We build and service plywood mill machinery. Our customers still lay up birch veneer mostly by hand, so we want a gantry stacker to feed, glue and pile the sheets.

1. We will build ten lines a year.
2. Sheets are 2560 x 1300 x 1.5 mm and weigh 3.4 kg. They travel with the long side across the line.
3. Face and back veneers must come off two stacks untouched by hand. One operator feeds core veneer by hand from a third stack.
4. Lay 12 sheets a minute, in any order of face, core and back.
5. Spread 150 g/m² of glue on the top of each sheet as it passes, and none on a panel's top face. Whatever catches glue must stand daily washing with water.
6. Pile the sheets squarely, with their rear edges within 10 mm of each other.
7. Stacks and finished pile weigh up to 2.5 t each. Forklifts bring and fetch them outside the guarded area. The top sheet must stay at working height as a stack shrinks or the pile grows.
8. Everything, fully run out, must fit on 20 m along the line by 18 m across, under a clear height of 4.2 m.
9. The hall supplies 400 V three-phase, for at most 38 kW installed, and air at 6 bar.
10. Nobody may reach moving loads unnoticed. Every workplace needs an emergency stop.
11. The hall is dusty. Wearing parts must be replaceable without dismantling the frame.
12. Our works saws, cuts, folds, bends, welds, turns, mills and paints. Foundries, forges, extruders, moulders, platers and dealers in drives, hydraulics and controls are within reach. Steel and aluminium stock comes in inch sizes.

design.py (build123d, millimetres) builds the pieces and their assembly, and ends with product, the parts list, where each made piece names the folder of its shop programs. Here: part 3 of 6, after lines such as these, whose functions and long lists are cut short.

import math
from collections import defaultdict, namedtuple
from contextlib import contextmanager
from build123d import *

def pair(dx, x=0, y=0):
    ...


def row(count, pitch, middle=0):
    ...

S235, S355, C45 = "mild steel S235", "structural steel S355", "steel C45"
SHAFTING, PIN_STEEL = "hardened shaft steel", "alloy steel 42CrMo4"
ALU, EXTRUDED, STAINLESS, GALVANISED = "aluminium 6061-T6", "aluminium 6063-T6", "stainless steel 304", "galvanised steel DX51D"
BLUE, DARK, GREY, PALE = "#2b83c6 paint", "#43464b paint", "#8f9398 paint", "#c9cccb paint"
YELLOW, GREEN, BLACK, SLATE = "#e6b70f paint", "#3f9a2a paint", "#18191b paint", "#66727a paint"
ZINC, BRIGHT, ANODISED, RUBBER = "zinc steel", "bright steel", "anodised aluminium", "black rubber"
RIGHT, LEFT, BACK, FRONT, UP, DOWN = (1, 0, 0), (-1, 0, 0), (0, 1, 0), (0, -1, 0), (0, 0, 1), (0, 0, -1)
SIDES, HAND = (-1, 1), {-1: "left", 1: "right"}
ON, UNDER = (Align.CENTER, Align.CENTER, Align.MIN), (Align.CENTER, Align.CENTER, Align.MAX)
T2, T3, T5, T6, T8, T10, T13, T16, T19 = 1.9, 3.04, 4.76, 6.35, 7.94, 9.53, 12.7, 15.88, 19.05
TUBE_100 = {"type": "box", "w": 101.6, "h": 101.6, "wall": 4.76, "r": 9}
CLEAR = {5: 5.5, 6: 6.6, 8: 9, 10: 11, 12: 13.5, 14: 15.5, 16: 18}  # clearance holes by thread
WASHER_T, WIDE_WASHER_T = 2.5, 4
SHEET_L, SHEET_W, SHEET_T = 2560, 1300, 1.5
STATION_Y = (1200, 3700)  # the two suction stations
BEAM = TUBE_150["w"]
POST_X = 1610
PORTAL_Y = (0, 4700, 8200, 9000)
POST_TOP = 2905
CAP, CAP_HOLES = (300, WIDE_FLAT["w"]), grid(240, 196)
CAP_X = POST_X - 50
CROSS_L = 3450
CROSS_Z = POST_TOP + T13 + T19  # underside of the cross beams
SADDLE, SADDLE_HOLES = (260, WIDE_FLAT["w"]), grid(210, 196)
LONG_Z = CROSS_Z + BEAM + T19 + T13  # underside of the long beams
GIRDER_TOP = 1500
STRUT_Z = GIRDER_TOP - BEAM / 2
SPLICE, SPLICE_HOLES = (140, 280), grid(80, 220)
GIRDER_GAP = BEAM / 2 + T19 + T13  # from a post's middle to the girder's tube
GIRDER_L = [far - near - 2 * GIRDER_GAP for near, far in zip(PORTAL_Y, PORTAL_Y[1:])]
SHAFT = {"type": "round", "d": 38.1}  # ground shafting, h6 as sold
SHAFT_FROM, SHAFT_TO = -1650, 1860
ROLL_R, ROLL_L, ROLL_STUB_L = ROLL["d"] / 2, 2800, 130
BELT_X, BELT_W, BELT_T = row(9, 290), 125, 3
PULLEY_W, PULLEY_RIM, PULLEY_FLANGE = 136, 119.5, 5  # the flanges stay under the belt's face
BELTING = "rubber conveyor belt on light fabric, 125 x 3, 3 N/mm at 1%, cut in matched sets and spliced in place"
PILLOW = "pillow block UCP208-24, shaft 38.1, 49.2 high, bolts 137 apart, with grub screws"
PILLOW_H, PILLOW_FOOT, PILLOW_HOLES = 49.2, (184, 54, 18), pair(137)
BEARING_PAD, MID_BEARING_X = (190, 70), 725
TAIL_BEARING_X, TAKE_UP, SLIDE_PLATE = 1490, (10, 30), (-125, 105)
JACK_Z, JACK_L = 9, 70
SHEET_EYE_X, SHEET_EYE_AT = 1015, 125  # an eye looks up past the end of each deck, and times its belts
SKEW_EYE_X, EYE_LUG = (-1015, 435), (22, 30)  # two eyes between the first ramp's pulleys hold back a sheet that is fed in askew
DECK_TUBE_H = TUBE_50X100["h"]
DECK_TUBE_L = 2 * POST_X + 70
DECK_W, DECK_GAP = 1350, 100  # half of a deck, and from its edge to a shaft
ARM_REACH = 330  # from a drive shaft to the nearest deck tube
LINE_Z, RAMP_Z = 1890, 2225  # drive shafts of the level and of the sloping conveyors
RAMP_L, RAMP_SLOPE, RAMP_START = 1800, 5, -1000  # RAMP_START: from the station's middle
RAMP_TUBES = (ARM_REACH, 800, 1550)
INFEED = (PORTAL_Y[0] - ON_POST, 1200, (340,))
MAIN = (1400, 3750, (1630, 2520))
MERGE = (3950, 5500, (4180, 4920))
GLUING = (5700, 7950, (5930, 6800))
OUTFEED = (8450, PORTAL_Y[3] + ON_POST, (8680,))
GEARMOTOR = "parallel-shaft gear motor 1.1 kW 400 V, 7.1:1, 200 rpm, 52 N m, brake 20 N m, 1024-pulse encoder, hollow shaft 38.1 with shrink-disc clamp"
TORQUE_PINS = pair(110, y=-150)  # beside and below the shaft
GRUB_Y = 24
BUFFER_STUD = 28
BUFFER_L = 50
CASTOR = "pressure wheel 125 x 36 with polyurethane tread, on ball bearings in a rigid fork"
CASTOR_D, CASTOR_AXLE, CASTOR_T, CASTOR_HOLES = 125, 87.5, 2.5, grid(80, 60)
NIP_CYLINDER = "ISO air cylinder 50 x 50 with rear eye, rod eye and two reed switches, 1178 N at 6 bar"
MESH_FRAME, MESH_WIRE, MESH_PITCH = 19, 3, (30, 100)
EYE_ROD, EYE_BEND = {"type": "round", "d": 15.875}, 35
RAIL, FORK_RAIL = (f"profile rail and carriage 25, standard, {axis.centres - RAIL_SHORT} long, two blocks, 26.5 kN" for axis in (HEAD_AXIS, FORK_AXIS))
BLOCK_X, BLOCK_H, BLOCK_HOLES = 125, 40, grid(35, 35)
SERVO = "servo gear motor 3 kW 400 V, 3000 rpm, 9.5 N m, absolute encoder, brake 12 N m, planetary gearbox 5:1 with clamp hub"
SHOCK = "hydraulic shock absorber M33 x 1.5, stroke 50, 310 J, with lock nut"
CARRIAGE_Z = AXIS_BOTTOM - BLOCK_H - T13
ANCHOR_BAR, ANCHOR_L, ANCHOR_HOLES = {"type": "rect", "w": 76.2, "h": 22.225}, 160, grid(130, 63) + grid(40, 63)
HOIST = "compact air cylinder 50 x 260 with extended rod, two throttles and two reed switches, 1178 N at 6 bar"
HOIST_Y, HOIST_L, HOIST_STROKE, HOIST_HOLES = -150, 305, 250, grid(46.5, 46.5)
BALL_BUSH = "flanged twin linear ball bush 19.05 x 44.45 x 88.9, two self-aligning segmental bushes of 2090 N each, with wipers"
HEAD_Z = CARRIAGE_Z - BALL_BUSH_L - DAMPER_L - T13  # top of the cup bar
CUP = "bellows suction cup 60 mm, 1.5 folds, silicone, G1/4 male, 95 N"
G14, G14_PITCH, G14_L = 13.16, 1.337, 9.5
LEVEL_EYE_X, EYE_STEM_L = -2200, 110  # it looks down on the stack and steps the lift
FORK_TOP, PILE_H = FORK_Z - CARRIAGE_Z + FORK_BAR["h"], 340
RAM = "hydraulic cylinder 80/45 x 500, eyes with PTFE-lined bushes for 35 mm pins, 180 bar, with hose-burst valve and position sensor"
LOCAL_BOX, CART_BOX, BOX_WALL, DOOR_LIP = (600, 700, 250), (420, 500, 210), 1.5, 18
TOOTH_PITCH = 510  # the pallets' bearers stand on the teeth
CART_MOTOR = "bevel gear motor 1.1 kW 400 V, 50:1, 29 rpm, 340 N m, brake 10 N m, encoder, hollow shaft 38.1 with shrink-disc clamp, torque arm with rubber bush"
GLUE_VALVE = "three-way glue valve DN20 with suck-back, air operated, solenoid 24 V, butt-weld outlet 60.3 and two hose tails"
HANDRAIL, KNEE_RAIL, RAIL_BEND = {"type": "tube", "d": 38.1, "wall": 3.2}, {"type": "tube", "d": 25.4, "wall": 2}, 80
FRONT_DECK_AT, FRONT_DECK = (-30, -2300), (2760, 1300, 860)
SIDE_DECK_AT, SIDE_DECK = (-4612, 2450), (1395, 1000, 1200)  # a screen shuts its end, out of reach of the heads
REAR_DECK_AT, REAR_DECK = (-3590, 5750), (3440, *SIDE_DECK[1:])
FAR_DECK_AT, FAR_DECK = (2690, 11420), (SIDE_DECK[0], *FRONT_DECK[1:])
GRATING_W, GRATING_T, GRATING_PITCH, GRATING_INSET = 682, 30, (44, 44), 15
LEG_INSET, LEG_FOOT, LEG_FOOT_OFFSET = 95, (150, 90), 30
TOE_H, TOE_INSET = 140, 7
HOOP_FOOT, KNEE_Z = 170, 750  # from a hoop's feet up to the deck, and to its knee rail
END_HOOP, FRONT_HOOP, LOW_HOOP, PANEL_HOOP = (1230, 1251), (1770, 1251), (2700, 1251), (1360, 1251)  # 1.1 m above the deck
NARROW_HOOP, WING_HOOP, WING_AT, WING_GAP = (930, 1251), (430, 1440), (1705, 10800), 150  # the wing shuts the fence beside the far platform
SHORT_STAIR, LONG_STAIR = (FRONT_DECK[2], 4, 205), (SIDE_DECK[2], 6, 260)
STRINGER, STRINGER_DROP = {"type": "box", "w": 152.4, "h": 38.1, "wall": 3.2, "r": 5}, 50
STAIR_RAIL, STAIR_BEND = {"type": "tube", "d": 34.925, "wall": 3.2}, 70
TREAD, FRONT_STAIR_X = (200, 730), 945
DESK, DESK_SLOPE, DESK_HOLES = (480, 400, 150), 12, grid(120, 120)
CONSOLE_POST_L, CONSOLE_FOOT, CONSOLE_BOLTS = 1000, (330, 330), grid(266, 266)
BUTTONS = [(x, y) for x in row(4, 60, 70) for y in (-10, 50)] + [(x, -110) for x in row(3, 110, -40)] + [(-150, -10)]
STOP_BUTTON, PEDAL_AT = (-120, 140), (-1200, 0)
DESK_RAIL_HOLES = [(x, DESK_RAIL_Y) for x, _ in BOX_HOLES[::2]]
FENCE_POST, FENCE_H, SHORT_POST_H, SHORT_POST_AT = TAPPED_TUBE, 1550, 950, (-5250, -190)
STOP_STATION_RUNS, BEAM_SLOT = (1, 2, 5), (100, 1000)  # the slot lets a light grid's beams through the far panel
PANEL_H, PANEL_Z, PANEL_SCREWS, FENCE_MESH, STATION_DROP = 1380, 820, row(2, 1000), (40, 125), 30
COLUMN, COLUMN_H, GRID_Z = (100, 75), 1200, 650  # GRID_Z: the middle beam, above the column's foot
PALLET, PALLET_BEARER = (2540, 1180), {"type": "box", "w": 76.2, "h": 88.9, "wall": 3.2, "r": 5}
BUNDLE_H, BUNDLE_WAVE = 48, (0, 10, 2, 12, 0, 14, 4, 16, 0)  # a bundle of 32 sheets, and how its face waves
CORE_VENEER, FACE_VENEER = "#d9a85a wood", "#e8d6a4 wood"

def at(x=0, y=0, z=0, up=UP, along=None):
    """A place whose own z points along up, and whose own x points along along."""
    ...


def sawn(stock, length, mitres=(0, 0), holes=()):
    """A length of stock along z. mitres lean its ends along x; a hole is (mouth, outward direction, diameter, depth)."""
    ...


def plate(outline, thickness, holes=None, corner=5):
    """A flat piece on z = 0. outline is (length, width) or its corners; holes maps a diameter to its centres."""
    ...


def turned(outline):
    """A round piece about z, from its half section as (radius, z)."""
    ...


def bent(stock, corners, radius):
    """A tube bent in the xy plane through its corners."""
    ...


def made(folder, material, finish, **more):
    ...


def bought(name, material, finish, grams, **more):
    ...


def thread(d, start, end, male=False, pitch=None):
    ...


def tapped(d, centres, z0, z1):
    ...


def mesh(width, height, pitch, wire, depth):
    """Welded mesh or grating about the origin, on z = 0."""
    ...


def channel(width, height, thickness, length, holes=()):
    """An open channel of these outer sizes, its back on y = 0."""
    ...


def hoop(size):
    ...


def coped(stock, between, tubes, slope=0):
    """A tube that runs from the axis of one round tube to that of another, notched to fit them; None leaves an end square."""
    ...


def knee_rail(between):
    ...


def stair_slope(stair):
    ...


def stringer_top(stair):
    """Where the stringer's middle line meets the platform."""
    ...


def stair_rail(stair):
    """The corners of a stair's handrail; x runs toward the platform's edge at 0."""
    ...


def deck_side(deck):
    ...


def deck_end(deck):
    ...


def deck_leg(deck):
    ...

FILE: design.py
def make_front_platform_side():
    return deck_side(FRONT_DECK)


def make_side_platform_side():
    return deck_side(REAR_DECK)


def make_far_platform_side():
    return deck_side(FAR_DECK)


def make_wide_platform_end():
    return deck_end(FRONT_DECK)


def make_narrow_platform_end():
    return deck_end(SIDE_DECK)


def make_wide_platform_leg():
    return deck_leg(FRONT_DECK)


def make_narrow_platform_leg():
    return deck_leg(SIDE_DECK)


def make_leg_foot():
    return plate(LEG_FOOT, T8, {14: [(45, 0)]})  # M12 floor anchor


def make_wide_grating():
    return mesh(GRATING_W - 1, FRONT_DECK[1] - 2 * GRATING_INSET, GRATING_PITCH, 3, GRATING_T)


def make_narrow_grating():
    return mesh(GRATING_W - 1, SIDE_DECK[1] - 2 * GRATING_INSET, GRATING_PITCH, 3, GRATING_T)


def make_stair_tread():
    return mesh(*TREAD, GRATING_PITCH, 3, GRATING_T)


def make_end_toe_plate():
    return plate((END_HOOP[0] + 40, TOE_H), T5)


def make_front_toe_plate():
    return plate((FRONT_HOOP[0] + 20, TOE_H), T5)


def make_back_toe_plate():
    return plate((LOW_HOOP[0] + 20, TOE_H), T5)


def make_screen_toe_plate():
    return plate((PANEL_HOOP[0] + 20, TOE_H), T5)


def make_narrow_toe_plate():
    return plate((NARROW_HOOP[0] + 40, TOE_H), T5)


def make_end_hoop():
    return hoop(END_HOOP)


def make_front_hoop():
    return hoop(FRONT_HOOP)


def make_back_hoop():
    return hoop(LOW_HOOP)


def make_screen_hoop():
    return hoop(PANEL_HOOP)


def make_narrow_hoop():
    return hoop(NARROW_HOOP)


def make_wing_hoop():
    return hoop(WING_HOOP)


def make_end_knee_rail():
    return knee_rail(END_HOOP[0])


def make_front_knee_rail():
    return knee_rail(FRONT_HOOP[0] / 2)


def make_screen_knee_rail():
    return knee_rail(PANEL_HOOP[0] / 2)


def make_narrow_knee_rail():
    return knee_rail(NARROW_HOOP[0])


def make_middle_post():
    return coped(HANDRAIL, FRONT_HOOP[1], (None, HANDRAIL))


def make_tube_plug(tube):
    cap, ribs = tube["d"] / 2 - 0.5, tube["d"] / 2 - tube["wall"] + 0.3
    core = ribs - 2.5
    fins = [corner for z in (-11, -6) for corner in ((core, z), (ribs, z + 0.3), (ribs, z + 0.8), (core, z + 0.8))]
    return turned([(0, 0), (core - 1, 0), (core - 1, -14), (core, -14), *fins, (core, 0), (cap, 0), (cap - 1, 1.5), (0, 1.5)])


def infill(size):
    return plate((size[0] + 10, size[1] - HOOP_FOOT + GRATING_T), T2, corner=RAIL_BEND)


def make_back_panel():
    return infill(LOW_HOOP)


def make_screen_panel():
    return infill(PANEL_HOOP)


def make_narrow_panel():
    return infill(NARROW_HOOP)


def make_wing_panel():
    return infill(WING_HOOP)


def stringer(stair):
    slope = stair_slope(stair)
    return sawn(STRINGER, (stringer_top(stair) - T8) / math.sin(slope), (90 - math.degrees(slope), -math.degrees(slope)))


def make_stair_foot():
    return plate((270, 90), T8, {12: [(0, y) for y in row(2, 64)]})  # M10 floor anchors


def make_short_stringer():
    return stringer(SHORT_STAIR)


def make_long_stringer():
    return stringer(LONG_STAIR)


def make_short_stair_rail():
    return bent(STAIR_RAIL, stair_rail(SHORT_STAIR), STAIR_BEND)


def make_long_stair_rail():
    return bent(STAIR_RAIL, stair_rail(LONG_STAIR), STAIR_BEND)


def sloping_knee_rail(stair):
    corners, slope = stair_rail(stair), stair_slope(stair)
    return coped(KNEE_RAIL, (corners[-1][0] - corners[0][0]) / math.cos(slope), (STAIR_RAIL, STAIR_RAIL), math.degrees(slope))


def make_short_stair_knee_rail():
    return sloping_knee_rail(SHORT_STAIR)


def make_long_stair_knee_rail():
    return sloping_knee_rail(LONG_STAIR)


def make_console_foot():
    return plate(CONSOLE_FOOT, T8, {60: [(0, 0)], CLEAR[8]: CONSOLE_BOLTS}, 15)


def make_console_post():
    return sawn(TUBE_100, CONSOLE_POST_L, (0, DESK_SLOPE), [((TUBE_100["w"] / 2, 0, 60 - T8), RIGHT, 25, 6)])  # cable outlet


def make_desk_plate():
    return plate((160, 160), T10, {8: DESK_HOLES, 60: [(0, 0)]})


def make_desk():
    width, depth, height = DESK
    with BuildPart() as desk:
        Box(width, depth, height, align=ON)
        fillet(desk.edges().filter_by(Axis.Z), 4)
        with Locations(*[at(width / 2, y, 45, RIGHT) for y in row(4, 60, 70)]):
            Cylinder(17, 28, align=ON)
        with Locations((0, 0, BOX_WALL)):
            Box(width - 2 * BOX_WALL - 1, depth - 2 * BOX_WALL - 1, height, align=ON, mode=Mode.SUBTRACT)
        Hole(30)
        with Locations(*DESK_HOLES):
            Hole(CLEAR[8] / 2)
        with Locations(*DESK_RAIL_HOLES):
            Hole(CLEAR[6] / 2)
    return desk.part


def make_desk_lid():
    width, depth = (side - 2 * BOX_WALL - 1 for side in DESK[:2])
    with BuildPart() as lid:
        Box(width, depth, 12, align=UNDER)
        Box(width - 2 * BOX_WALL, depth - 2 * BOX_WALL, 12, align=UNDER, mode=Mode.SUBTRACT)
        add(plate(DESK[:2], 2, {22.5: BUTTONS + [STOP_BUTTON]}, 4))
    return lid.part


def make_push_button():
    return turned([(0, -45), (11.2, -45), (11.2, 0), (15, 0), (14, 10), (11, 10), (11, 14), (0, 14)])


def make_stop_button():
    return turned([(0, -45), (11.2, -45), (11.2, 0), (16, 0), (14, 20), (20, 22), (20, 30), (12, 36), (0, 37)])


def make_foot_switch():
    with BuildPart() as pedal:
        Box(230, 150, 130, align=ON)
        chamfer(pedal.edges().group_by(Axis.Z)[-1].filter_by(Axis.X), 20)
        with Locations((10, 0, 35)):
            Box(230, 130, 80, align=ON, mode=Mode.SUBTRACT)
    return pedal.part

def drilled_post(height):
    half = FENCE_POST["w"] / 2
    holes = [((side[0] * half, side[1] * half, PANEL_Z + z - T16), side, 6, 8) for side in (LEFT, RIGHT, FRONT, BACK) for z in PANEL_SCREWS if PANEL_Z + z < height]
    return sawn(FENCE_POST, height - T16, holes=holes)


def make_fence_post():
    return drilled_post(FENCE_H)


def make_short_fence_post():
    return drilled_post(SHORT_POST_H)


def make_fence_foot():
    return plate((170, 95), T16, {16: pair(130)}, 10)  # M12 floor anchors


def make_post_plug():
    inside = FENCE_POST["w"] - 2 * FENCE_POST["wall"]
    with BuildPart() as plug:  # its ribs are drawn as pressed flat
        for side, radius, height in ((FENCE_POST["w"], FENCE_POST["r"], 5), (inside, 3, -15)):
            with BuildSketch():
                RectangleRounded(side, side, radius)
            extrude(amount=height)
    return plug.part


def make_fence_panel(span, slot_at=None):
    width = span - FENCE_POST["w"]
    wires = mesh(width - MESH_FRAME, PANEL_H - MESH_FRAME, FENCE_MESH, MESH_WIRE, MESH_WIRE)
    if slot_at:
        wires -= Pos(slot_at, T16 + GRID_Z - PANEL_Z) * Box(*BEAM_SLOT, MESH_FRAME)
    with BuildPart() as panel:
        with BuildSketch():
            Rectangle(width, PANEL_H)
            with GridLocations(0, (PANEL_H - MESH_FRAME) / 2, 1, 2):
                Rectangle(width - 2 * MESH_FRAME, (PANEL_H - 3 * MESH_FRAME) / 2, mode=Mode.SUBTRACT)
        extrude(amount=MESH_FRAME / 2, both=True)
        with Locations(*[at(0, y, 0, RIGHT) for y in PANEL_SCREWS]):
            Hole(CLEAR[6] / 2)
        add(Pos(0, 0, 0.5 - MESH_FRAME / 2) * wires)
    return panel.part


def make_barrier_column():
    return channel(*COLUMN, T3, COLUMN_H, [((0, T3 / 2, z), BACK, 7.5) for z in row(2, 800, GRID_Z)])


def make_light_barrier():
    with BuildPart() as stick:
        Box(32, 900, 40, align=ON)
        with Locations(*[(0, y) for y in row(2, 800)]):
            Cylinder(3, 9, align=ON, mode=Mode.SUBTRACT)
    return stick.part


def make_stop_station(depth=MESH_FRAME):
    """depth: of the frame or rail that its clamp hooks over."""
    with BuildPart() as station:
        Box(120, 70, 60, align=ON)
        fillet(station.edges().filter_by(Axis.Z), 8)
        with Locations((0, 24, 0)):
            Box(80, 22, depth + 4, align=UNDER)
        Box(80, 2 * STATION_DROP, depth, align=UNDER, mode=Mode.SUBTRACT)
        with Locations((0, 0, 60)):
            Hole(11.25, 50)
        with Locations(at(0, -35, 20, FRONT)):
            Hole(4, 30)  # cable gland
    return station.part


def make_pallet_deck():
    with BuildPart() as deck:
        with BuildSketch():
            RectangleRounded(*PALLET, 10)
            with GridLocations(TOOTH_PITCH, 530, 4, 2):
                RectangleRounded(380, 390, 40, mode=Mode.SUBTRACT)
        extrude(amount=T5)
    return deck.part


def make_pallet_bearer():
    return sawn(PALLET_BEARER, PALLET[1])


def make_stack(height, waviness):
    layers = round(height / BUNDLE_H)
    stations = row(len(BUNDLE_WAVE), SHEET_L / (len(BUNDLE_WAVE) - 1))
    with BuildPart() as stack:
        for k in range(layers):
            dx, dy = 7 * (k % 3 - 1), 6 * (2 * k % 5 - 2)
            level = lambda n, sink=0: [(x + dx, max(0, n / layers * (height + waviness * z) - sink)) for x, z in zip(stations, BUNDLE_WAVE)]
            under, over = level(k, 3), level(k + 1)
            with BuildSketch(Plane.XZ.offset(dy)):
                with BuildLine():
                    Spline(*over)
                    Spline(*under) if k else Line(under[0], under[-1])
                    Line(under[0], over[0])
                    Line(under[-1], over[-1])
                make_face()
            extrude(amount=SHEET_W / 2 - 12, both=True)
    return stack.part


def make_laid_pile():
    return plate((SHEET_L, SHEET_W), PILE_H, corner=0)


def make_veneer_sheet():
    return plate((SHEET_L, SHEET_W), SHEET_T, corner=0)


PIECES = {
    "Bolt M8x30": {"bought": "ISO4017 M8x30"},
    "Bolt M8x60": {"bought": "ISO4017 M8x60"},
    "Bolt M8x12": {"bought": "ISO4017 M8x12"},
    "Bolt M10x25": {"bought": "ISO4017 M10x25"},
    "Bolt M10x60": {"bought": "ISO4017 M10x60"},
    "Bolt M10x70": {"bought": "ISO4017 M10x70"},
    "Bolt M14x35": {"bought": "ISO4017 M14x35"},
    "Bolt M14x50": {"bought": "ISO4017 M14x50"},
    "Bolt M16x30": {"bought": "ISO4017 M16x30"},
    "Screw M6x10": {"bought": "ISO4762 M6x10"},
    "Screw M6x12": {"bought": "ISO4762 M6x12"},
    "Screw M8x30": {"bought": "ISO4762 M8x30"},
    "Screw M6x20": {"bought": "ISO4762 M6x20"},
    "Screw M6x25": {"bought": "ISO4762 M6x25"},
    "Screw M6x45": {"bought": "ISO4762 M6x45"},
    "Screw M5x20": {"bought": "ISO4762 M5x20"},
    "Screw M8x16": {"bought": "ISO4762 M8x16"},
    "Screw M8x25": {"bought": "ISO4762 M8x25"},
    "Screw M8x35": {"bought": "ISO4762 M8x35"},
    "Screw M8x100": {"bought": "ISO4762 M8x100"},
    "Screw M10x25": {"bought": "ISO4762 M10x25"},
    "Screw M10x16": {"bought": "ISO4762 M10x16"},
    "Keeper screw": bought("countersunk socket screw ISO 10642 M16 x 60, class 10.9", "steel", "blackened steel", 110, threads=[thread(16, (0, 0, -9), (0, 0, -60), True)]),
    "Nut M6": {"bought": "ISO4032 M6"},
    "Nut M8": {"bought": "ISO4032 M8"},
    "Nut M10": {"bought": "ISO4032 M10"},
    "Lock nut M10": {"bought": "ISO7040 M10"},
    "Washer M14": {"bought": "ISO7089 M14"},
    "Wide washer": bought("hardened clamping washer DIN 6340 M8, 23 x 4", "steel", "blackened steel", 11),
    "Post": made("post", S235, DARK),
    "Foot plate": made("foot_plate", S235, DARK),
    "Post cap": made("post_cap", S235, BLUE),
    "Gusset": made("gusset", S235, DARK),
    "Splice pad": made("splice_pad", S235, DARK),
    "Girder end": made("girder_end", S235, DARK),
    "Front girder": made("front_girder", S235, DARK),
    "Middle girder": made("middle_girder", S235, DARK),
    "Rear girder": made("rear_girder", S235, DARK),
    "Portal strut": made("portal_strut", S235, DARK),
    "Cross beam": made("cross_beam", S235, BLUE),
    "Long beam": made("long_beam", S235, BLUE),
    "Tie beam": made("tie_beam", S235, BLUE),
    "Beam cap": made("beam_cap", S235, BLUE),
    "Beam flange": made("beam_flange", S235, BLUE),
    "Saddle": made("saddle", S235, BLUE),
    "Beam shoe": made("beam_shoe", S235, BLUE),
    "Line stand": made("line_stand", S235, DARK),
    "Head stand": made("head_stand", S235, DARK),
    "Nose stand": made("nose_stand", S235, DARK),
    "Deck leg": made("deck_leg", S235, DARK),
    "High ramp leg": made("high_ramp_leg", S235, DARK),
    "Middle ramp leg": made("middle_ramp_leg", S235, DARK),
    "Low ramp leg": made("low_ramp_leg", S235, DARK),
    "Bearing pad": made("bearing_pad", S235, DARK),
    "Slide plate": made("slide_plate", S235, DARK),
    "Clamp bar": made("clamp_bar", S235, DARK),
    "Take up lug": made("take_up_lug", S235, DARK),
    "Bearing arm": made("bearing_arm", S235, DARK),
    "Deck tube": made("deck_tube", S235, DARK),
    "Infeed deck": made("infeed_deck", S235, DARK),
    "Main deck": made("main_deck", S235, DARK),
    "Merge deck": made("merge_deck", S235, DARK),
    "Gluing deck": made("gluing_deck", S235, DARK),
    "Outfeed deck": made("outfeed_deck", S235, DARK),
    "Ramp deck": made("ramp_deck", S235, DARK),
    "Infeed belt": bought(BELTING + ", 3039 long", "rubber", RUBBER, 1370, flexible=True),
    "Main belt": bought(BELTING + ", 5048 long", "rubber", RUBBER, 2280, flexible=True),
    "Merge belt": bought(BELTING + ", 3455 long", "rubber", RUBBER, 1560, flexible=True),
    "Gluing belt": bought(BELTING + ", 4849 long", "rubber", RUBBER, 2190, flexible=True),
    "Outfeed belt": bought(BELTING + ", 1744 long", "rubber", RUBBER, 790, flexible=True),
    "Ramp belt": bought(BELTING + ", 3953 long", "rubber", RUBBER, 1790, flexible=True),
    "Drive shaft": made("drive_shaft", C45, BRIGHT),
    "Belt pulley": made("belt_pulley", ALU, "aluminium"),
    "Set screw": {"bought": "ISO4026 M10x16"},
    "Grub screw": {"bought": "ISO4026 M8x8"},
    "Roll tube": made("roll_tube", S235, BRIGHT),
    "Roll stub": made("roll_stub", S355, BRIGHT),
    "Pillow block": bought(PILLOW, "cast iron", "#27466b paint", 1650),
    "Pillow block inner ring": bought(PILLOW, "bearing steel 100Cr6", BRIGHT, 330, threads=tapped(8, [(0, GRUB_Y)], PILLOW_H + 26.5, PILLOW_H + 19)),
    "Gearmotor": bought(GEARMOTOR, "cast iron", SLATE, 36000, threads=tapped(10, TORQUE_PINS, 0, 30)),
    "Gearmotor output": bought(GEARMOTOR, "steel", SLATE, 3000),
    "Torque buffer": bought("rubber buffer mount 70 x 50 M10, two studs 28 mm", "rubber on steel plates", RUBBER, 380, threads=[thread(10, (0, 0, 0), (0, 0, -BUFFER_STUD), True), thread(10, (0, 0, BUFFER_L), (0, 0, BUFFER_L + BUFFER_STUD), True)]),
    "Torque tab": made("torque_tab", S235, DARK),
    "Pinch beam": made("pinch_beam", S235, "#5b5e64 paint"),
    "Hold down beam": made("hold_down_beam", S235, DARK),
    "Hold down leg": made("hold_down_leg", S235, DARK),
    "Hold down lug": made("hold_down_lug", S235, DARK),
    "Trailing arm": made("trailing_arm", S235, DARK),
    "Trailing boss": made("trailing_boss", S355, DARK),
    "Trailing bush": bought("wrapped composite bush 16 x 18 x 20, PTFE lined, runs dry", "steel", ZINC, 8),
    "Pinch lever": made("pinch_lever", S235, DARK),
    "Pinch stub": made("pinch_stub", S355, BRIGHT),
    "Nip pin": made("nip_pin", S355, BRIGHT),
    "Circlip 16": bought("shaft circlip DIN 471 16 x 1, groove 15.2 x 1.1", "spring steel", "blackened steel", 1, flexible=True),
    "Circlip 35": bought("shaft circlip DIN 471 35 x 1.5, groove 33 x 1.6", "spring steel", "blackened steel", 4, flexible=True),
    "Nip lug": made("nip_lug", S235, DARK),
    "Nip cylinder": bought(NIP_CYLINDER, "aluminium", ANODISED, 1200),
    "Nip cylinder rod": bought(NIP_CYLINDER, "chromed steel C45", "chrome", 650),
    "Castor bracket": bought(CASTOR, "zinc steel", ZINC, 357),
    "Castor wheel": bought(CASTOR, "polyurethane on PA6", "#707472 plastic", 450),
    "Front guard": bought("mesh guard panel 3120 x 500, frame of 19 x 19 tube", "steel", BLACK, 9500),
    "Guard pad": made("guard_pad", S235, DARK),
    "Guard hinge": bought("weld-on hinge 90 x 20", S235, ZINC, 420),
    "Bracket pad": made("bracket_pad", S235, DARK),
    "Photo eye bracket": made("photo_eye_bracket", S235, PALE),
    "Photo eye": bought("photoelectric sensor 24 V, M12 plug, with rod clamp", "ABS", "#c0281e plastic", 150),
    "Axis hanger": made("axis_hanger", S235, BLUE),
    "Hanger foot": made("hanger_foot", S235, BLUE),
    "Axis beam": made("axis_beam", EXTRUDED, "aluminium"),
    "Fork beam": made("fork_beam", EXTRUDED, "aluminium"),
    "Servo housing": made("servo_housing", ALU, ANODISED),
    "Idler housing": made("idler_housing", ALU, ANODISED),
    "Jack block": made("jack_block", S235, BLACK),
    "Jack screw": {"bought": "ISO4026 M8x40"},
    "Housing cap": bought("square tube plug 146 for a 9.5 wall, ribbed", "LDPE", "#b9bcc0 plastic", 110),
    "Bearing cover": made("bearing_cover", S235, BLACK),
    "Bearing 6005 outer ring": {"bought": "BEARING 6005"},
    "Bearing 6005 inner ring": {"bought": "BEARING 6005"},
    "Idler shaft": made("idler_shaft", C45, BRIGHT),
    "Servo shaft": made("servo_shaft", C45, BRIGHT),
    "Timing pulley": bought("timing pulley AT10, 32 teeth, 50 mm belt, with clamp bush, bore 30", "aluminium", "aluminium", 1150),
    "Timing belt": bought("timing belt AT10, 50 wide, steel cords, open length 8320", "rubber", RUBBER, 2420, flexible=True),
    "Fork belt": bought("timing belt AT10, 50 wide, steel cords, open length 4620", "rubber", RUBBER, 1340, flexible=True),
    "Servo gearbox": bought(SERVO, "aluminium and steel", "aluminium", 2900),
    "Servo planet carrier": bought(SERVO, "steel", BRIGHT, 1300),
    "Servo stator": bought(SERVO, "steel, copper and aluminium", "#55585c paint", 7200),
    "Servo rotor": bought(SERVO, "steel with magnets", BRIGHT, 3100),
    "Profile rail": bought(RAIL, "bearing steel", "ground steel", 11810),
    "Rail block": bought(RAIL, "bearing steel", "ground steel", 510, threads=tapped(6, BLOCK_HOLES, BLOCK_H, BLOCK_H - 8)),
    "Fork rail": bought(FORK_RAIL, "bearing steel", "ground steel", 5870),
    "Fork rail block": bought(FORK_RAIL, "bearing steel", "ground steel", 510, threads=tapped(6, BLOCK_HOLES, BLOCK_H, BLOCK_H - 8)),
    "Shock block": made("shock_block", S235, BLACK),
    "Shock absorber": bought(SHOCK, "steel", "blackened steel", 630, threads=[thread(33, (0, 0, 0), (0, 0, -77), True)]),
    "Striker": made("striker", C45, BLACK),
    "End buffer": bought("rubber buffer 40 x 60 M10, one stud 28 mm", "rubber on a steel plate", RUBBER, 125, threads=[thread(10, (0, 0, 0), (0, 0, -BUFFER_STUD), True)]),
    "Limit switch": bought("inductive limit switch 24 V, block 40 x 40 x 12, M12 plug", "PBT", "#e07a1a plastic", 45),
    "Carriage plate": made("carriage_plate", ALU, ANODISED),
    "Belt anchor": made("belt_anchor", ALU, "aluminium"),
    "Belt clamp": bought("belt clamp plate for timing belt AT10, 50 wide", "aluminium", "aluminium", 330, threads=tapped(6, ANCHOR_HOLES, 0, 12)),
    "Hoist cylinder": bought(HOIST, "aluminium", ANODISED, 1900, threads=tapped(8, HOIST_HOLES, 0, 16)),
    "Hoist cylinder rod": bought(HOIST, "chromed steel C45", "chrome", 1050, threads=tapped(10, [(0, 0)], HEAD_Z - CARRIAGE_Z, HEAD_Z - CARRIAGE_Z + 16)),
    "Ball bush": bought(BALL_BUSH, "bearing steel", BRIGHT, 340),
    "Rod lock": bought("rod lock for a 20 mm piston rod, spring applied, released by air, 1400 N", "aluminium", ANODISED, 950),
    "Guide rod": made("guide_rod", SHAFTING, BRIGHT),
    "Damper ring": bought("hollow buffer 40 x 19 x 25, polyurethane rubber 80 Shore A", "polyurethane rubber", "#b8792a rubber", 30),
    "Stop disc": made("stop_disc", S235, BLACK),
    "Head plate": made("head_plate", ALU, ANODISED),
    "Cup bar": made("cup_bar", ALU, ANODISED),
    "Stem bush": made("stem_bush", "phosphor bronze", "bronze"),
    "Cup stem": made("cup_stem", STAINLESS, "stainless steel"),
    "Stem washer": {"bought": "ISO7089 M14"},
    "Stem spring": made("stem_spring", "spring steel", BRIGHT),
    "Suction cup fitting": bought(CUP, "brass", "nickel", 25, threads=[thread(G14, (0, 0, 0), (0, 0, G14_L), True, G14_PITCH)]),
    "Suction cup": bought(CUP, "silicone rubber", "translucent white", 19, flexible=True),
    "Stem fitting": bought("push-in fitting G1/4 for 10 mm tube", "brass", "nickel", 24, threads=[thread(G14, (0, 0, 0), (0, 0, -G14_L), True, G14_PITCH)]),
    "Vacuum manifold": bought("vacuum manifold with 32 inlet, six push-in outlets and vacuum switch 24 V", "aluminium", ANODISED, 520),
    "Tow arm": made("tow_arm", S235, BLACK),
    "Chain tray": made("chain_tray", S235, BLACK),
    "Eye stem": made("eye_stem", S235, BLACK),
    "Eye lug": made("eye_lug", S235, DARK),
    "Tray hanger": made("tray_hanger", S235, BLACK),
    "Fork stand": made("fork_stand", S235, DARK),
    "Fork foot": made("hanger_foot", S235, DARK),
    "Fork plate": made("fork_plate", ALU, ANODISED),
    "Fork bar": made("fork_bar", ALU, "aluminium"),
    "Tine": made("tine", ALU, "aluminium"),
    "Stripper": made("stripper", S235, DARK),
    "Blower shelf": made("blower_shelf", S235, BLUE),
    "Blower": bought("side-channel blower 2.2 kW 400 V, 2900 rpm, 210 m3/h, -250 mbar, with silencers and vacuum relief valve", "aluminium", "#c4c7c9 paint", 27000),
    "Vacuum filter": bought("vacuum inlet filter G2 with paper cartridge, on a foot bracket", "steel", BLACK, 3200),
    "Valve pad": made("valve_pad", S235, BLUE),
    "Vacuum valve": bought("suck and blow change-over valve G2, air piloted, solenoid 24 V", "aluminium", SLATE, 2600),
    "Junction box": bought("sensor junction box 105 x 260 x 120 with mounting flange, IP65", "aluminium", PALE, 1200),
    "Wide duct": made("wide_duct", GALVANISED, ZINC),
    "Wide duct lid": made("wide_duct_lid", GALVANISED, ZINC),
    "Slim duct": made("slim_duct", GALVANISED, ZINC),
    "Slim duct lid": made("slim_duct_lid", GALVANISED, ZINC),
    "Duct grommet": bought("rubber grommet for a 40 hole in 2 mm sheet, bore 34", "rubber EPDM", "#b4b7ba rubber", 9),
    "Loom grommet": bought("rubber grommet for a 70 hole in 2 mm sheet, bore 64", "rubber EPDM", "#b4b7ba rubber", 17),
    "Post grommet": bought("rubber grommet for a 25 hole in a 5 mm wall, bore 19", "rubber EPDM", RUBBER, 6),
    "Duct pad": made("guard_pad", S235, BLUE),
    "Lid screw": {"bought": "TAPPING 4.2x9.5"},
    "Lift plate": made("lift_plate", S235, DARK),
    "Lift side": made("lift_side", S235, DARK),
    "Lift end": made("lift_end", S235, DARK),
    "Roller track": made("roller_track", S355, DARK),
    "Keeper post": made("keeper_post", S355, DARK),
    "Roller keeper": made("roller_keeper", S355, DARK),
    "Service chock": made("service_chock", S235, YELLOW),
    "Pivot lug": made("pivot_lug", S355, DARK),
    "Base web": made("base_web", S355, DARK),
    "Plinth tube": made("plinth_tube", S235, DARK),
    "Plinth foot": made("plinth_foot", S235, DARK),
    "Thrust lug": made("thrust_lug", S355, DARK),
    "Inner arm": made("inner_arm", S355, DARK),
    "Outer arm": made("outer_arm", S355, DARK),
    "Thrust tube": made("thrust_tube", S355, DARK),
    "Inner tie": made("inner_tie", S235, DARK),
    "Outer tie": made("outer_tie", S235, DARK),
    "Arm boss": made("arm_boss", S355, DARK),
    "Lift roller": made("lift_roller", C45, BRIGHT),
    "Pivot bush": bought("wrapped composite bush 35 x 39 x 50, PTFE lined, runs dry", "steel", ZINC, 90),
    "Pivot pin": made("pivot_pin", PIN_STEEL, BRIGHT),
    "Pin stop": made("pin_stop", S235, DARK),
    "Shim ring": bought("shim ring DIN 988 35 x 45 x 1.5", "steel", BRIGHT, 7),
    "Stub pin": made("stub_pin", S355, BRIGHT),
    "Lift cylinder": bought(RAM, "steel", BLACK, 15400),
    "Lift cylinder rod": bought(RAM, "steel, hard chromed", "chrome", 11000),
    "Hydraulic power unit": bought("hydraulic power unit 4 kW 400 V, 180 bar, 60 l tank in a drip tray, with lift valves 24 V", "steel", SLATE, 135000),
    "Local box": bought("wall enclosure 600 x 700 x 250, IP66", "steel", PALE, 17000),
    "Local box door": bought("enclosure door 600 x 700 with two quarter-turn clamp locks", "steel", PALE, 5500),
    "Cart box": bought("wall enclosure 420 x 500 x 210, IP66", "steel", PALE, 7500),
    "Cart box door": bought("enclosure door 420 x 500 with two quarter-turn clamp locks", "steel", PALE, 2800),
    "Cable gland": bought("cable gland M25 x 1.5, cable 9 to 17 mm, nylon, IP68", "PA6", "#8d9092 plastic", 16, threads=[thread(25, (0, 0, 0), (0, 0, -9), True, 1.5)]),
    "Gland nut": bought("locknut M25 x 1.5 for a cable gland", "PA6", "#8d9092 plastic", 3, threads=[thread(25, (0, 0, 0), (0, 0, 6), False, 1.5)]),
    "DIN rail": bought("top-hat rail EN 60715, 35 x 7.5, 380 long", "steel", ZINC, 130),
    "Remote IO": bought("remote I/O station 24 V, 32 inputs, 16 outputs 2 A, 8 safe inputs, with DIN rail clamp", "PC", "#d8d8d2 plastic", 700),
    "Desk IO": bought("remote I/O module 24 V, 16 inputs, with DIN rail clamp", "PC", "#d8d8d2 plastic", 250),
    "Power supply": bought("power supply 400 V to 24 V 20 A, with DIN rail clamp", "aluminium", "aluminium", 1100),
    "Valve island": bought("valve island, six 5/2 valves 24 V, regulator and pressure switch, with DIN rail clamp", "aluminium", ANODISED, 1400),
    "Terminals": bought("ten terminal blocks 6 mm2 with fuses, with DIN rail clamp", "PA6", "#8d9092 plastic", 200),
    "Inverter": bought("frequency inverter 1.5 kW 400 V, 4.1 A, safe torque off, brake output, with DIN rail clamp", "PC", "#2d3034 plastic", 1400),
    "Floor rail": made("floor_rail", S355, DARK),
    "Short floor rail": made("short_floor_rail", S355, DARK),
    "Rail stop": made("rail_stop", S235, DARK),
    "Cart chord": made("cart_chord", S235, DARK),
    "Chord cap": made("chord_cap", S235, DARK),
    "Cart cross tube": made("cart_cross_tube", S235, DARK),
    "Cart tooth": made("cart_tooth", S235, DARK),
    "Tooth cap": made("tooth_cap", S235, DARK),
    "Cart horn": made("cart_horn", S235, DARK),
    "Tall cart tooth": made("tall_cart_tooth", S235, DARK),
    "Tall cart horn": made("tall_cart_horn", S235, DARK),
    "Switch pad": made("switch_pad", S235, DARK),
    "Slowing cam": made("slowing_cam", S235, DARK),
    "Axle stringer": made("axle_stringer", S235, DARK),
    "Wheel plate": made("wheel_plate", S235, DARK),
    "Wheel guard": made("wheel_guard", S235, DARK),
    "Wheel cheek": made("wheel_cheek", S355, DARK),
    "Cart wheel": made("cart_wheel", C45, BRIGHT),
    "Plain wheel": made("plain_wheel", C45, BRIGHT),
    "Driven wheel": made("driven_wheel", C45, BRIGHT),
    "Plain driven wheel": made("plain_driven_wheel", C45, BRIGHT),
    "Cart axle": made("cart_axle", SHAFTING, BRIGHT),
    "Torque lug": made("torque_lug", S235, DARK),
    "Cart gearmotor": bought(CART_MOTOR, "cast iron", BLACK, 32500),
    "Cart gearmotor output": bought(CART_MOTOR, "steel", BRIGHT, 3000),
    "Cart upright": made("cart_upright", S235, DARK),
    "Cart top tube": made("cart_top_tube", S235, DARK),
    "Knee brace": made("knee_brace", S235, DARK),
    "Cart handle": made("cart_handle", S235, BLACK),
    "Stack mast": made("stack_mast", S235, DARK),
    "Glue frame arm": made("glue_frame_arm", S235, DARK),
    "Glue frame tube": made("glue_frame_tube", S235, DARK),
    "Pipe hanger": made("pipe_hanger", S235, DARK),
    "Glue pipe": made("glue_pipe", STAINLESS, "stainless steel"),
    "Pipe spigot": made("pipe_spigot", STAINLESS, "stainless steel"),
    "Glue valve": bought(GLUE_VALVE, STAINLESS, "stainless steel", 3400),
    "Hose clip": bought("worm-drive hose clip 25 to 40, 12 wide", "stainless steel 304", "stainless steel", 22),
    "Drain spigot": made("drain_spigot", STAINLESS, "stainless steel"),
    "Bridge blade": made("bridge_blade", STAINLESS, "stainless steel"),
    "Glue tray": made("glue_tray", STAINLESS, "stainless steel"),
    "Glue tray end": made("glue_tray_end", STAINLESS, "stainless steel"),
    "Tray ear": made("tray_ear", STAINLESS, "stainless steel"),
    "Glue skid": made("glue_skid", S235, DARK),
    "Glue tank": bought("glue tank 250 l with filter, return cock and screw pump 1.5 kW 400 V", "stainless steel 304", "stainless steel", 160000),
    "Trough bracket": made("trough_bracket", S235, DARK),
    "Trough": made("trough", S235, PALE),
    "Riser trough": made("riser_trough", S235, PALE),
    "Trough lid": made("trough_lid", S235, PALE),
    "Loom lid": made("loom_lid", S235, PALE),
    "Trough end": made("trough_end", S235, PALE),
    "Riser": made("riser", S235, PALE),
    "Riser lid": made("riser_lid", S235, PALE),
    "Base connector": bought("heavy-duty connector, size 24, 500 V 35 A, coded, in a bulkhead housing", "aluminium", "#8d9092 paint", 420),
    "Earth lug": bought("tubular cable lug 25 mm2, M8", "copper", "nickel", 12),
    "Girder prop": made("girder_prop", S235, DARK),
    "Box upright": made("box_upright", S235, DARK),
    "Grab hoop": made("grab_hoop", S235, GREY),
    "Railing": made("railing", S235, GREY),
    "Railing knee rail": made("railing_knee_rail", S235, GREY),
    "Baluster": made("baluster", S235, GREY),
    "Front platform side": made("front_platform_side", S235, GREY),
    "Side platform side": made("side_platform_side", S235, GREY),
    "Far platform side": made("far_platform_side", S235, GREY),
    "Wide platform end": made("wide_platform_end", S235, GREY),
    "Narrow platform end": made("narrow_platform_end", S235, GREY),
    "Wide platform leg": made("wide_platform_leg", S235, GREY),
    "Narrow platform leg": made("narrow_platform_leg", S235, GREY),
    "Leg foot": made("leg_foot", S235, GREY),
    "Wide grating": bought("press-locked grating 682 x 1270 x 30, mesh 44", "mild steel S235", "#b4b7ba paint", 27000),
    "Narrow grating": bought("press-locked grating 682 x 970 x 30, mesh 44", "mild steel S235", "#b4b7ba paint", 20500),
    "Stair tread": bought("grating stair tread 730 x 200 x 30, mesh 44", "mild steel S235", "#b4b7ba paint", 5000),
    "End toe plate": made("end_toe_plate", S235, GREY),
    "Front toe plate": made("front_toe_plate", S235, GREY),
    "Back toe plate": made("back_toe_plate", S235, GREY),
    "Screen toe plate": made("screen_toe_plate", S235, GREY),
    "Narrow toe plate": made("narrow_toe_plate", S235, GREY),
    "End hoop": made("end_hoop", S235, GREY),
    "Front hoop": made("front_hoop", S235, GREY),
    "Back hoop": made("back_hoop", S235, GREY),
    "Screen hoop": made("screen_hoop", S235, GREY),
    "Narrow hoop": made("narrow_hoop", S235, GREY),
    "Wing hoop": made("wing_hoop", S235, GREY),
    "End knee rail": made("end_knee_rail", S235, GREY),
    "Front knee rail": made("front_knee_rail", S235, GREY),
    "Screen knee rail": made("screen_knee_rail", S235, GREY),
    "Narrow knee rail": made("narrow_knee_rail", S235, GREY),
    "Middle post": made("middle_post", S235, GREY),
    "Hoop plug": bought("end plug with soft ribs for round tube 38.1 x 3.2", "LDPE", "#8d9092 plastic", 3, flexible=True),
    "Rail plug": bought("end plug with soft ribs for round tube 34.9 x 3.2", "LDPE", "#8d9092 plastic", 2, flexible=True),
    "Back panel": made("back_panel", S235, BLACK),
    "Screen panel": made("screen_panel", S235, BLACK),
    "Narrow panel": made("narrow_panel", S235, BLACK),
    "Wing panel": made("wing_panel", S235, BLACK),
    "Stair foot": made("stair_foot", S235, GREY),
    "Short stringer": made("short_stringer", S235, GREY),
    "Long stringer": made("long_stringer", S235, GREY),
    "Short stair rail": made("short_stair_rail", S235, GREY),
    "Long stair rail": made("long_stair_rail", S235, GREY),
    "Short stair knee rail": made("short_stair_knee_rail", S235, GREY),
    "Long stair knee rail": made("long_stair_knee_rail", S235, GREY),
    "Console foot": made("console_foot", S235, DARK),
    "Console post": made("console_post", S235, DARK),
    "Desk plate": made("desk_plate", S235, DARK),
    "Desk": bought("console enclosure 480 x 400 x 150, IP65, with four cable glands", "steel", PALE, 5500),
    "Desk lid": bought("console lid 480 x 400 with clamp locks, punched for thirteen 22.5 mm buttons", "steel", PALE, 3000),
    "Push button": bought("push button 22 mm, 24 V, with contact block and clamp ring", "PA6", "#2d3034 plastic", 45),
    "Stop button": bought("mushroom stop button 40 mm, two break contacts, with clamp ring", "PA6", "#c0281e plastic", 80),
    "Foot switch": bought("guarded pedal switch 24 V for the pinch beam", "aluminium", "#b5232b paint", 1600),
    "Fence post": made("fence_post", S235, YELLOW),
    "Short fence post": made("short_fence_post", S235, YELLOW),
    "Fence foot": made("fence_foot", S235, BLACK),
    "Post plug": bought("ribbed end plug for square tube 50.8 x 6.35", "LDPE", "#18191b plastic", 15),
    "Fence panel 350": bought("mesh fence panel 1380 high for posts 350 apart", "steel", BLACK, 4000),
    "Fence panel 610": bought("mesh fence panel 1380 high for posts 610 apart", "steel", BLACK, 5500),
    "Fence panel 1020": bought("mesh fence panel 1380 high for posts 1020 apart", "steel", BLACK, 8000),
    "Fence panel 1500": bought("mesh fence panel 1380 high for posts 1500 apart", "steel", BLACK, 10500),
    "Slotted fence panel": bought("mesh fence panel 1380 high for posts 1020 apart, with a slot for light beams", "steel", BLACK, 7900),
    "Barrier column": made("barrier_column", S235, YELLOW),
    "Light barrier": bought("safety light grid 24 V, three beams, 900 long, type 4, 20 m: sender", "aluminium", BLACK, 1300, threads=tapped(6, [(0, y) for y in row(2, 800)], 0, 9)),
    "Light receiver": bought("safety light grid 24 V, three beams, 900 long, type 4, 20 m: receiver", "aluminium", BLACK, 1300, threads=tapped(6, [(0, y) for y in row(2, 800)], 0, 9)),
    "Stop station": bought("button box 120 x 70 x 60 for one 22.5 mm button, with clamp for a 19 mm frame", "PC", "#d8d8d2 plastic", 180),
    "Handrail stop station": bought("button box 120 x 70 x 60 for one 22.5 mm button, with clamp for a 38 mm rail and its panel", "PC", "#d8d8d2 plastic", 190),
    "Pallet deck": made("pallet_deck", S235, GREEN),
    "Pallet bearer": made("pallet_bearer", S235, GREEN),
    "Core stack": bought("stack of birch core veneer 2560 x 1300", "birch", CORE_VENEER, 1100000, prop=True),
    "Started stack": bought("part stack of birch core veneer 2560 x 1300", "birch", CORE_VENEER, 340000, prop=True),
    "Face stack": bought("stack of birch face veneer 2560 x 1300", "birch", FACE_VENEER, 1150000, prop=True),
    "Laid pile": bought("pile of glued veneer 2560 x 1300", "birch", CORE_VENEER, 750000, prop=True),
    "Face sheet": bought("birch face veneer sheet 2560 x 1300 x 1.5", "birch", FACE_VENEER, 3400, prop=True),
    "Veneer sheet": bought("birch veneer sheet 2560 x 1300 x 1.5", "birch", "#ecc97a wood", 3400, prop=True),
}


# The erection record: where each copy stands, what it moves with, what joins it and when it goes in.
places, bodies, facts = defaultdict(list), {"frame": []}, defaultdict(list)
steps, benches, origins = [[]], defaultdict(list), [Location()]
kept = {}  # copies that a later stage fastens to


def point(*local):
    return [round(v, 4) for v in (origins[-1] * Pos(*local)).position]


def way(local):
    return [round(v, 6) for v in (origins[-1] * Pos(*local)).position - origins[-1].position]


@contextmanager
def origin(place):
    """Places and directions inside are given from this place."""
    origins.append(origins[-1] * place)
    yield
    origins.pop()


@contextmanager
def bench(name, come=UP, travel=4000, **how):
    """What is put inside is built aside, and goes in as one."""
    with back_at(name):
        yield
    steps[-1] += [{"group": name, "steps": benches[name]}, {"put": ["@" + name], **(how or {"from": way(come), "travel": travel})}]


@contextmanager
def back_at(name):
    """What is put inside is added to a group while it still lies on its bench."""
    steps.append(benches[name])
    yield
    steps.pop()


def lay(piece, place, body="frame"):
    places[piece].append(origins[-1] * place)
    copy = f"{piece}-{len(places[piece])}"
    bodies.setdefault(body, []).append(copy)
    return copy


def step(names, come=UP, travel=300, **how):
    steps[-1].append({"put": list(names), **(how or {"from": way(come), "travel": travel})})


def join(kind, copy, *others):
    facts["joins"] += [[copy, other, kind] for other in others]


def put(piece, place, body="frame", come=UP, travel=300, **joined):
    """One copy in a step of its own; weld=, press=, clamp= or rests= name what it is joined to."""
    copy = lay(piece, place, body)
    step([copy], come, travel)
    for kind, others in joined.items():
        join(kind, copy, *([others] if isinstance(others, str) else others))
    return copy


def put_all(piece, spots, body="frame", come=UP, travel=300, **joined):
    """Several copies that don't touch each other, in one step."""
    names = [lay(piece, place, body) for place in spots]
    step(names, come, travel)
    for copy in names:
        for kind, others in joined.items():
            join(kind, copy, *([others] if isinstance(others, str) else others))
    return names


def put_unit(parts, place, come=UP, travel=300):
    """The parts of one bought unit, as (piece, body), in one step."""
    names = [lay(piece, place, body) for piece, body in parts]
    step(names, come, travel)
    return names


def fasten(piece, face, centres=((0, 0),), body="frame", travel=40):
    """Screws or nuts on a face, whose z points out of the work. On parts that move or shake they go in with threadlocker."""
    return put_all(piece, [face * Pos(*centre) for centre in centres], body, tuple(Plane(face).z_dir), travel)


def fasten_on_washers(piece, washer, thickness, face, centres, body="frame", travel=40):
    fasten(washer, face, centres, body, travel)
    return fasten(piece, face * Pos(0, 0, thickness), centres, body, travel)


def anchor(*names):
    """Copies that are bolted to the floor; the anchors come with the foundation and are left out"""
    facts["mounted"] += names
    return names[0]


def joint(name, kind, on, where, axis, span=None, **more):
    """A joint that moves the body of the same name."""
    facts["joints"].append({"name": name, "type": kind, "on": on, "moves": name, "at": point(*where), "axis": way(axis),
                            **({"range": [round(end, 2) for end in span]} if span else {}), **more})


def cable(d, finish, *through):
    """through: (point, direction) on the frame, or (point, direction, body)."""
    facts["cables"].append({"d": d, "finish": finish, "through": [[(*body, "frame")[0], point(*spot), way(heading)] for spot, heading, *body in through]})


def copies(piece, shape):
    return [place * shape for place in places[piece]]


def post_pair(k):
    """Two posts with their strut, welded as one."""
    y, posts = PORTAL_Y[k], []
    for s in SIDES:
        foot = anchor(put("Foot plate", at(s * POST_X, y)))
        post = kept["post", k, s] = put("Post", at(s * POST_X, y, T16), weld=foot)
        cap = put("Post cap", at(s * CAP_X, y, POST_TOP), weld=post)
        put("Gusset", at(s * (POST_X - BEAM / 2), y + s * T10 / 2, POST_TOP, (0, -s, 0), (-s, 0, 0)), come=(-s, 0, 0), weld=[post, cap])
        for e in SIDES:
            if 0 <= k + e < len(PORTAL_Y):
                put("Splice pad", at(s * POST_X, y + e * (BEAM + T19) / 2, GIRDER_TOP - (BEAM + SPLICE[1]) / 2), come=(0, e, 0), weld=post)
        posts.append(post)
    kept["strut", k] = put("Portal strut", at(BEAM / 2 - POST_X, y, STRUT_Z, RIGHT), come=FRONT, weld=posts)


def girder(k, s):
    z, start = STRUT_Z, PORTAL_Y[k] + GIRDER_GAP
    ends = ((start, FRONT), (start + GIRDER_L[k], BACK))
    with bench(f"{HAND[s]} girder {k + 1}", (s, 0, 0), 600):
        tube = kept["girder", k, s] = put(("Front girder", "Middle girder", "Rear girder")[k], at(s * POST_X, start, z, BACK))
        for y, outward in ends:
            put("Girder end", at(s * POST_X, y, z, outward), come=outward, weld=tube)
    for y, outward in ends:
        fasten("Bolt M16x30", at(s * POST_X, y, z, (0, -outward[1], 0)), SPLICE_HOLES)


def on_girder(piece, place, come=UP, carrier=None):
    """Welds a piece to the girder beneath it, or to a carrier that stands on that girder."""
    k, s = sum(place.position.Y > y for y in PORTAL_Y[1:-1]), 1 if place.position.X > 0 else -1
    with back_at(f"{HAND[s]} girder {k + 1}"):
        return put(piece, place, come=come, weld=carrier or kept["girder", k, s])


def roof(portals, piece, beam_x, length):
    """Two cross beams, and the two beams that lie on them."""
    for k in portals:
        y = PORTAL_Y[k]
        with bench(f"cross beam {k + 1}"):
            beam = kept["cross beam", k] = put("Cross beam", at(-CROSS_L / 2, y, CROSS_Z + BEAM / 2, RIGHT))
            for s in SIDES:
                put("Beam cap", at(s * CROSS_L / 2, y, CROSS_Z + BEAM / 2, (s, 0, 0)), come=(s, 0, 0), weld=beam)
            put_all("Beam flange", [at(s * CAP_X - CAP[0] / 2, y, CROSS_Z - T19 / 2, RIGHT) for s in SIDES], come=DOWN, weld=beam)
            put_all("Saddle", [at(x - SADDLE[0] / 2, y, CROSS_Z + BEAM + T19 / 2, RIGHT) for x in beam_x], weld=beam)
        for s in SIDES:
            fasten("Bolt M16x30", at(s * CAP_X, y, POST_TOP, DOWN), CAP_HOLES)
    start = PORTAL_Y[portals[0]] - BEAM / 2
    for s, x in zip(SIDES, beam_x):
        with bench(f"{HAND[s]} {piece.lower()}"):
            beam = kept[piece, s] = put(piece, at(x, start, LONG_Z + BEAM / 2, BACK, LEFT))
            for y, outward in ((start, FRONT), (start + length, BACK)):
                put("Beam cap", at(x, y, LONG_Z + BEAM / 2, outward), come=outward, weld=beam)
            put_all("Beam shoe", [at(x, PORTAL_Y[k], LONG_Z - T13) for k in portals], come=DOWN, weld=beam)
        for k in portals:
            fasten("Bolt M16x30", at(x, PORTAL_Y[k], LONG_Z), SADDLE_HOLES)


def erect_frame():
    for k in range(len(PORTAL_Y)):
        with bench(f"portal {k + 1}"):
            post_pair(k)
    for k in range(len(GIRDER_L)):
        for s in SIDES:
            girder(k, s)


def bearing_seats(y, z, stand):
    """Pads for the two end bearings of a drive shaft: on stands, or on the face of the last posts."""
    seats = []
    for s in SIDES:
        if y < PORTAL_Y[-1]:
            seat = at(s * POST_X, y, z - PILLOW_H, UP, BACK)
            carrier = on_girder(stand, at(s * POST_X, y, GIRDER_TOP))
            on_girder("Bearing pad", seat * Pos(0, 0, -T16), carrier=carrier)
        else:
            seat = at(s * POST_X, y - PILLOW_H, z, BACK, UP)
            carrier = kept["post", 3, s]
            put("Bearing pad", seat * Pos(0, 0, -T16), come=BACK, weld=carrier)
        kept["stand", y, s] = carrier
        seats.append(seat)
    return seats


def take_up(y, z, e, stand):
    """Seats for a tail roll's bearings, with a jack bolt on side e. The longest belts take up 10 mm when new, and 30 are left for their creep."""
    seats = [at(s * TAIL_BEARING_X, y, z - PILLOW_H, UP, (0, e, 0)) for s in SIDES]
    for s, seat in zip(SIDES, seats):
        lying = seat * (Rot(180, 0, 0) if s == e else Pos(0, 0, -T16))
        face = seat * at(SLIDE_PLATE[1], 0, 0, RIGHT)
        if y > PORTAL_Y[0]:
            slide = on_girder("Slide plate", lying, carrier=on_girder(stand, at(s * POST_X, y, GIRDER_TOP)))
            on_girder("Take up lug", face, (0, e, 0), slide)
        else:
            put("Take up lug", face, come=BACK, weld=put("Slide plate", lying, come=FRONT, weld=kept["post", 0, s]))
        with bench(f"take-up {len(places['Take up lug'])}", path=[[0, e * 30, 0], [0, 0, 100], [-s * 300, 0, 0], [0, 0, 1400]]):
            put("Bolt M10x70", face * Pos(0, JACK_Z, JACK_L + PILLOW_FOOT[0] / 2 - SLIDE_PLATE[1]))
            put("Nut M10", face * Pos(0, JACK_Z, T13), come=(0, -e, 0))
    return seats


def pillow_block(seat, body, come, travel, on="frame"):
    put_unit([("Pillow block", on), ("Pillow block inner ring", body)], seat, come, travel)
    fasten("Grub screw", seat * Pos(0, GRUB_Y, PILLOW_H + SHAFT["d"] / 2 + 8), body=body)


def bolt_down(seats, on="frame", travel=40, bolt="Bolt M14x35"):
    for seat in seats:
        fasten_on_washers(bolt, "Washer M14", WASHER_T, seat * Pos(0, 0, PILLOW_FOOT[2]), PILLOW_HOLES, on, travel)


def hang_gearmotor(kind, gearbox, shaft, body, on="frame", buffer=None):
    """The gearmotor rides on its shaft, clamped by its shrink disc."""
    outward = Plane(gearbox).z_dir
    with bench(body + " gearmotor", tuple(outward), 1200):
        unit = put_unit([(kind, on), (kind + " output", body)], gearbox)
        if buffer:
            put("Torque buffer", gearbox * Pos(*buffer, -BUFFER_L), on, tuple(-outward))
    join("clamp", unit[1], shaft)
    return unit


def stem_eye(place, carrier, come):
    """A photo eye on a stem, whose root is at this place; the eye's body lies toward the place's -y."""
    eye = place * Pos(0, 0, EYE_STEM_L - 45)
    put("Photo eye", eye, come=tuple(Plane(place).z_dir), travel=120, clamp=put("Eye stem", place, come=come, weld=carrier))
    return origins[-1] * eye

def conveyor(name, head, length, tubes, stands, kind, side):
    """head: the drive shaft's middle, with x toward the tail roll. tubes: (distance from the drive shaft, leg). side: the motor's."""
    (_, y, z), (_, tail_y, tail_z) = head.position, (head * Pos(length, 0, 0)).position
    e = 1 if y > tail_y else -1
    head_seats, tail_seats = bearing_seats(y, z, stands[0]), take_up(tail_y, tail_z, e, stands[1])
    mid_seats = [Pos(s * MID_BEARING_X, 0, 0) * head * Pos(0, 0, -PILLOW_H) for s in SIDES]
    with bench(name + " deck"):
        cross = put_all("Deck tube", [head * at(along, -DECK_TUBE_L / 2, DECK_TUBE_H / 2 - PILLOW_H, BACK) for along, _ in tubes])
        decks = put_all(kind + " deck", [head * Pos(length / 2, s * (DECK_W / 2 + 1), DECK_TUBE_H - PILLOW_H) for s in SIDES], weld=cross)
        put_all("Bearing arm", [seat * Pos(0, 0, -T16) for seat in mid_seats], come=DOWN, weld=cross[0])
        root = at(SHEET_EYE_AT if e > 0 else length - SHEET_EYE_AT, e * SHEET_EYE_X, DECK_TUBE_H - PILLOW_H, DOWN, (0, e, 0))
        pad = put("Bracket pad", head * root * Rot(0, 0, 90), come=DOWN, weld=decks[e > 0])
        kept["sheet eye", name] = stem_eye(head * root, pad, tuple(-Plane(head).z_dir))
    for tube, (along, leg) in zip(cross, tubes):
        leg_y = (head * Pos(along, 0, -PILLOW_H)).position.Y
        join("weld", tube, *[on_girder(leg, at(s * POST_X, leg_y, GIRDER_TOP, UP, BACK)) for s in SIDES])

    drive, tail = f"{name} drive", f"{name} tail"
    with bench(tail + " roll", tuple(Plane(tail_seats[0]).z_dir), 400):
        tube = put("Roll tube", at(-ROLL_L / 2, tail_y, tail_z, RIGHT), tail)
        for s in SIDES:
            put("Roll stub", at(s * ROLL_L / 2, tail_y, tail_z, (s, 0, 0)), tail, (s, 0, 0), weld=tube)
        for s, seat in zip(SIDES, tail_seats):
            pillow_block(seat, tail, (s, 0, 0), 150)
    put_all("Clamp bar", [seat * Pos(0, 0, -2 * T16) for seat in tail_seats], come=DOWN, travel=200)
    bolt_down(tail_seats, travel=500, bolt="Bolt M14x50")
    with bench(drive + " shaft", tuple(Plane(head_seats[0]).z_dir), 400):
        shaft = put("Drive shaft", at(side * SHAFT_FROM, y, z, (side, 0, 0), (0, side, 0)), drive)
        pulleys = {}
        for x in sorted([*BELT_X, -MID_BEARING_X, MID_BEARING_X], key=abs):
            come, travel = LEFT if x < 0 else RIGHT, 2000 - abs(x)
            if x in BELT_X:
                pulleys[x] = put("Belt pulley", at(x + PULLEY_W / 2, y, z, LEFT, UP), drive, come, travel)
            else:
                pillow_block(mid_seats[x > 0], drive, come, travel)
        fasten("Set screw", at(-PULLEY_W / 2 - 10, y, z + SHAFT["d"] / 2 + 16), [(x, 0) for x in BELT_X], drive, 60)
        for s, seat in zip(SIDES, head_seats):
            pillow_block(seat, drive, (s, 0, 0), 350)
    bolt_down(head_seats + mid_seats)
    if name == "ramp 1":
        lying = DECK_TUBE_H - PILLOW_H + T3 + EYE_ROD["d"] / 2
        roots = [head * at(DECK_GAP + 22, -x, lying, LEFT, UP) for x in SKEW_EYE_X]
        lugs = [put("Eye lug", root * Pos((EYE_LUG[0] - EYE_ROD["d"]) / 2, 0, -T6), weld=decks[x < 0]) for x, root in zip(SKEW_EYE_X, roots)]
        kept["skew eyes"] = [stem_eye(root, lug, UP) for root, lug in zip(roots, lugs)]
    belts = {x: lay(kind + " belt", Pos(x, 0, 0) * head * Pos(length / 2, 0, 0)) for x in BELT_X}
    step(belts.values(), in_place="threaded")  # drawn in open and then spliced, also when one is changed
    joint(drive, "hinge", "frame", (0, y, z), LEFT)
    joint(tail, "hinge", "frame", (0, tail_y, tail_z), LEFT)
    facts["couples"].append({"follows": tail, "drive": drive, "between": [tube, pulleys[0]], "belt": belts[0]})
    kept.setdefault("drive shafts", []).append((drive, shaft, y, z, side))


def ramp_head(station_y):
    return at(0, station_y + RAMP_START, RAMP_Z, UP, BACK) * Rot(0, RAMP_SLOPE, 0)


def erect_conveyors():
    for name, (tail_y, drive_y, more), kind, side in (("infeed", INFEED, "Infeed", 1), ("main", MAIN, "Main", 1), ("merge", MERGE, "Merge", 1),
                                                      ("gluing", GLUING, "Gluing", 1), ("outfeed", OUTFEED, "Outfeed", -1)):
        tubes = [(along, "Deck leg") for along in (ARM_REACH, *(drive_y - y for y in more))]
        conveyor(name, at(0, drive_y, LINE_Z, UP, FRONT), drive_y - tail_y, tubes, ("Line stand", "Line stand"), kind, side)
    for k, y in enumerate(STATION_Y):
        tubes = list(zip(RAMP_TUBES, ("High ramp leg", "Middle ramp leg", "Low ramp leg")))
        conveyor(f"ramp {k + 1}", ramp_head(y), RAMP_L, tubes, ("Head stand", "Nose stand"), "Ramp", 1)


def castors(name, seats, on):
    for k, seat in enumerate(seats):
        wheel = f"{name} wheel {k + 1}"
        put_unit([("Castor bracket", on), ("Castor wheel", wheel)], seat, tuple(Plane(seat).z_dir))
        fasten("Bolt M8x12", seat * Pos(0, 0, CASTOR_T), CASTOR_HOLES, on, 25)
        joint(wheel, "hinge", on, (seat * Pos(0, 0, CASTOR_AXLE)).position, tuple(Plane(seat).y_dir))
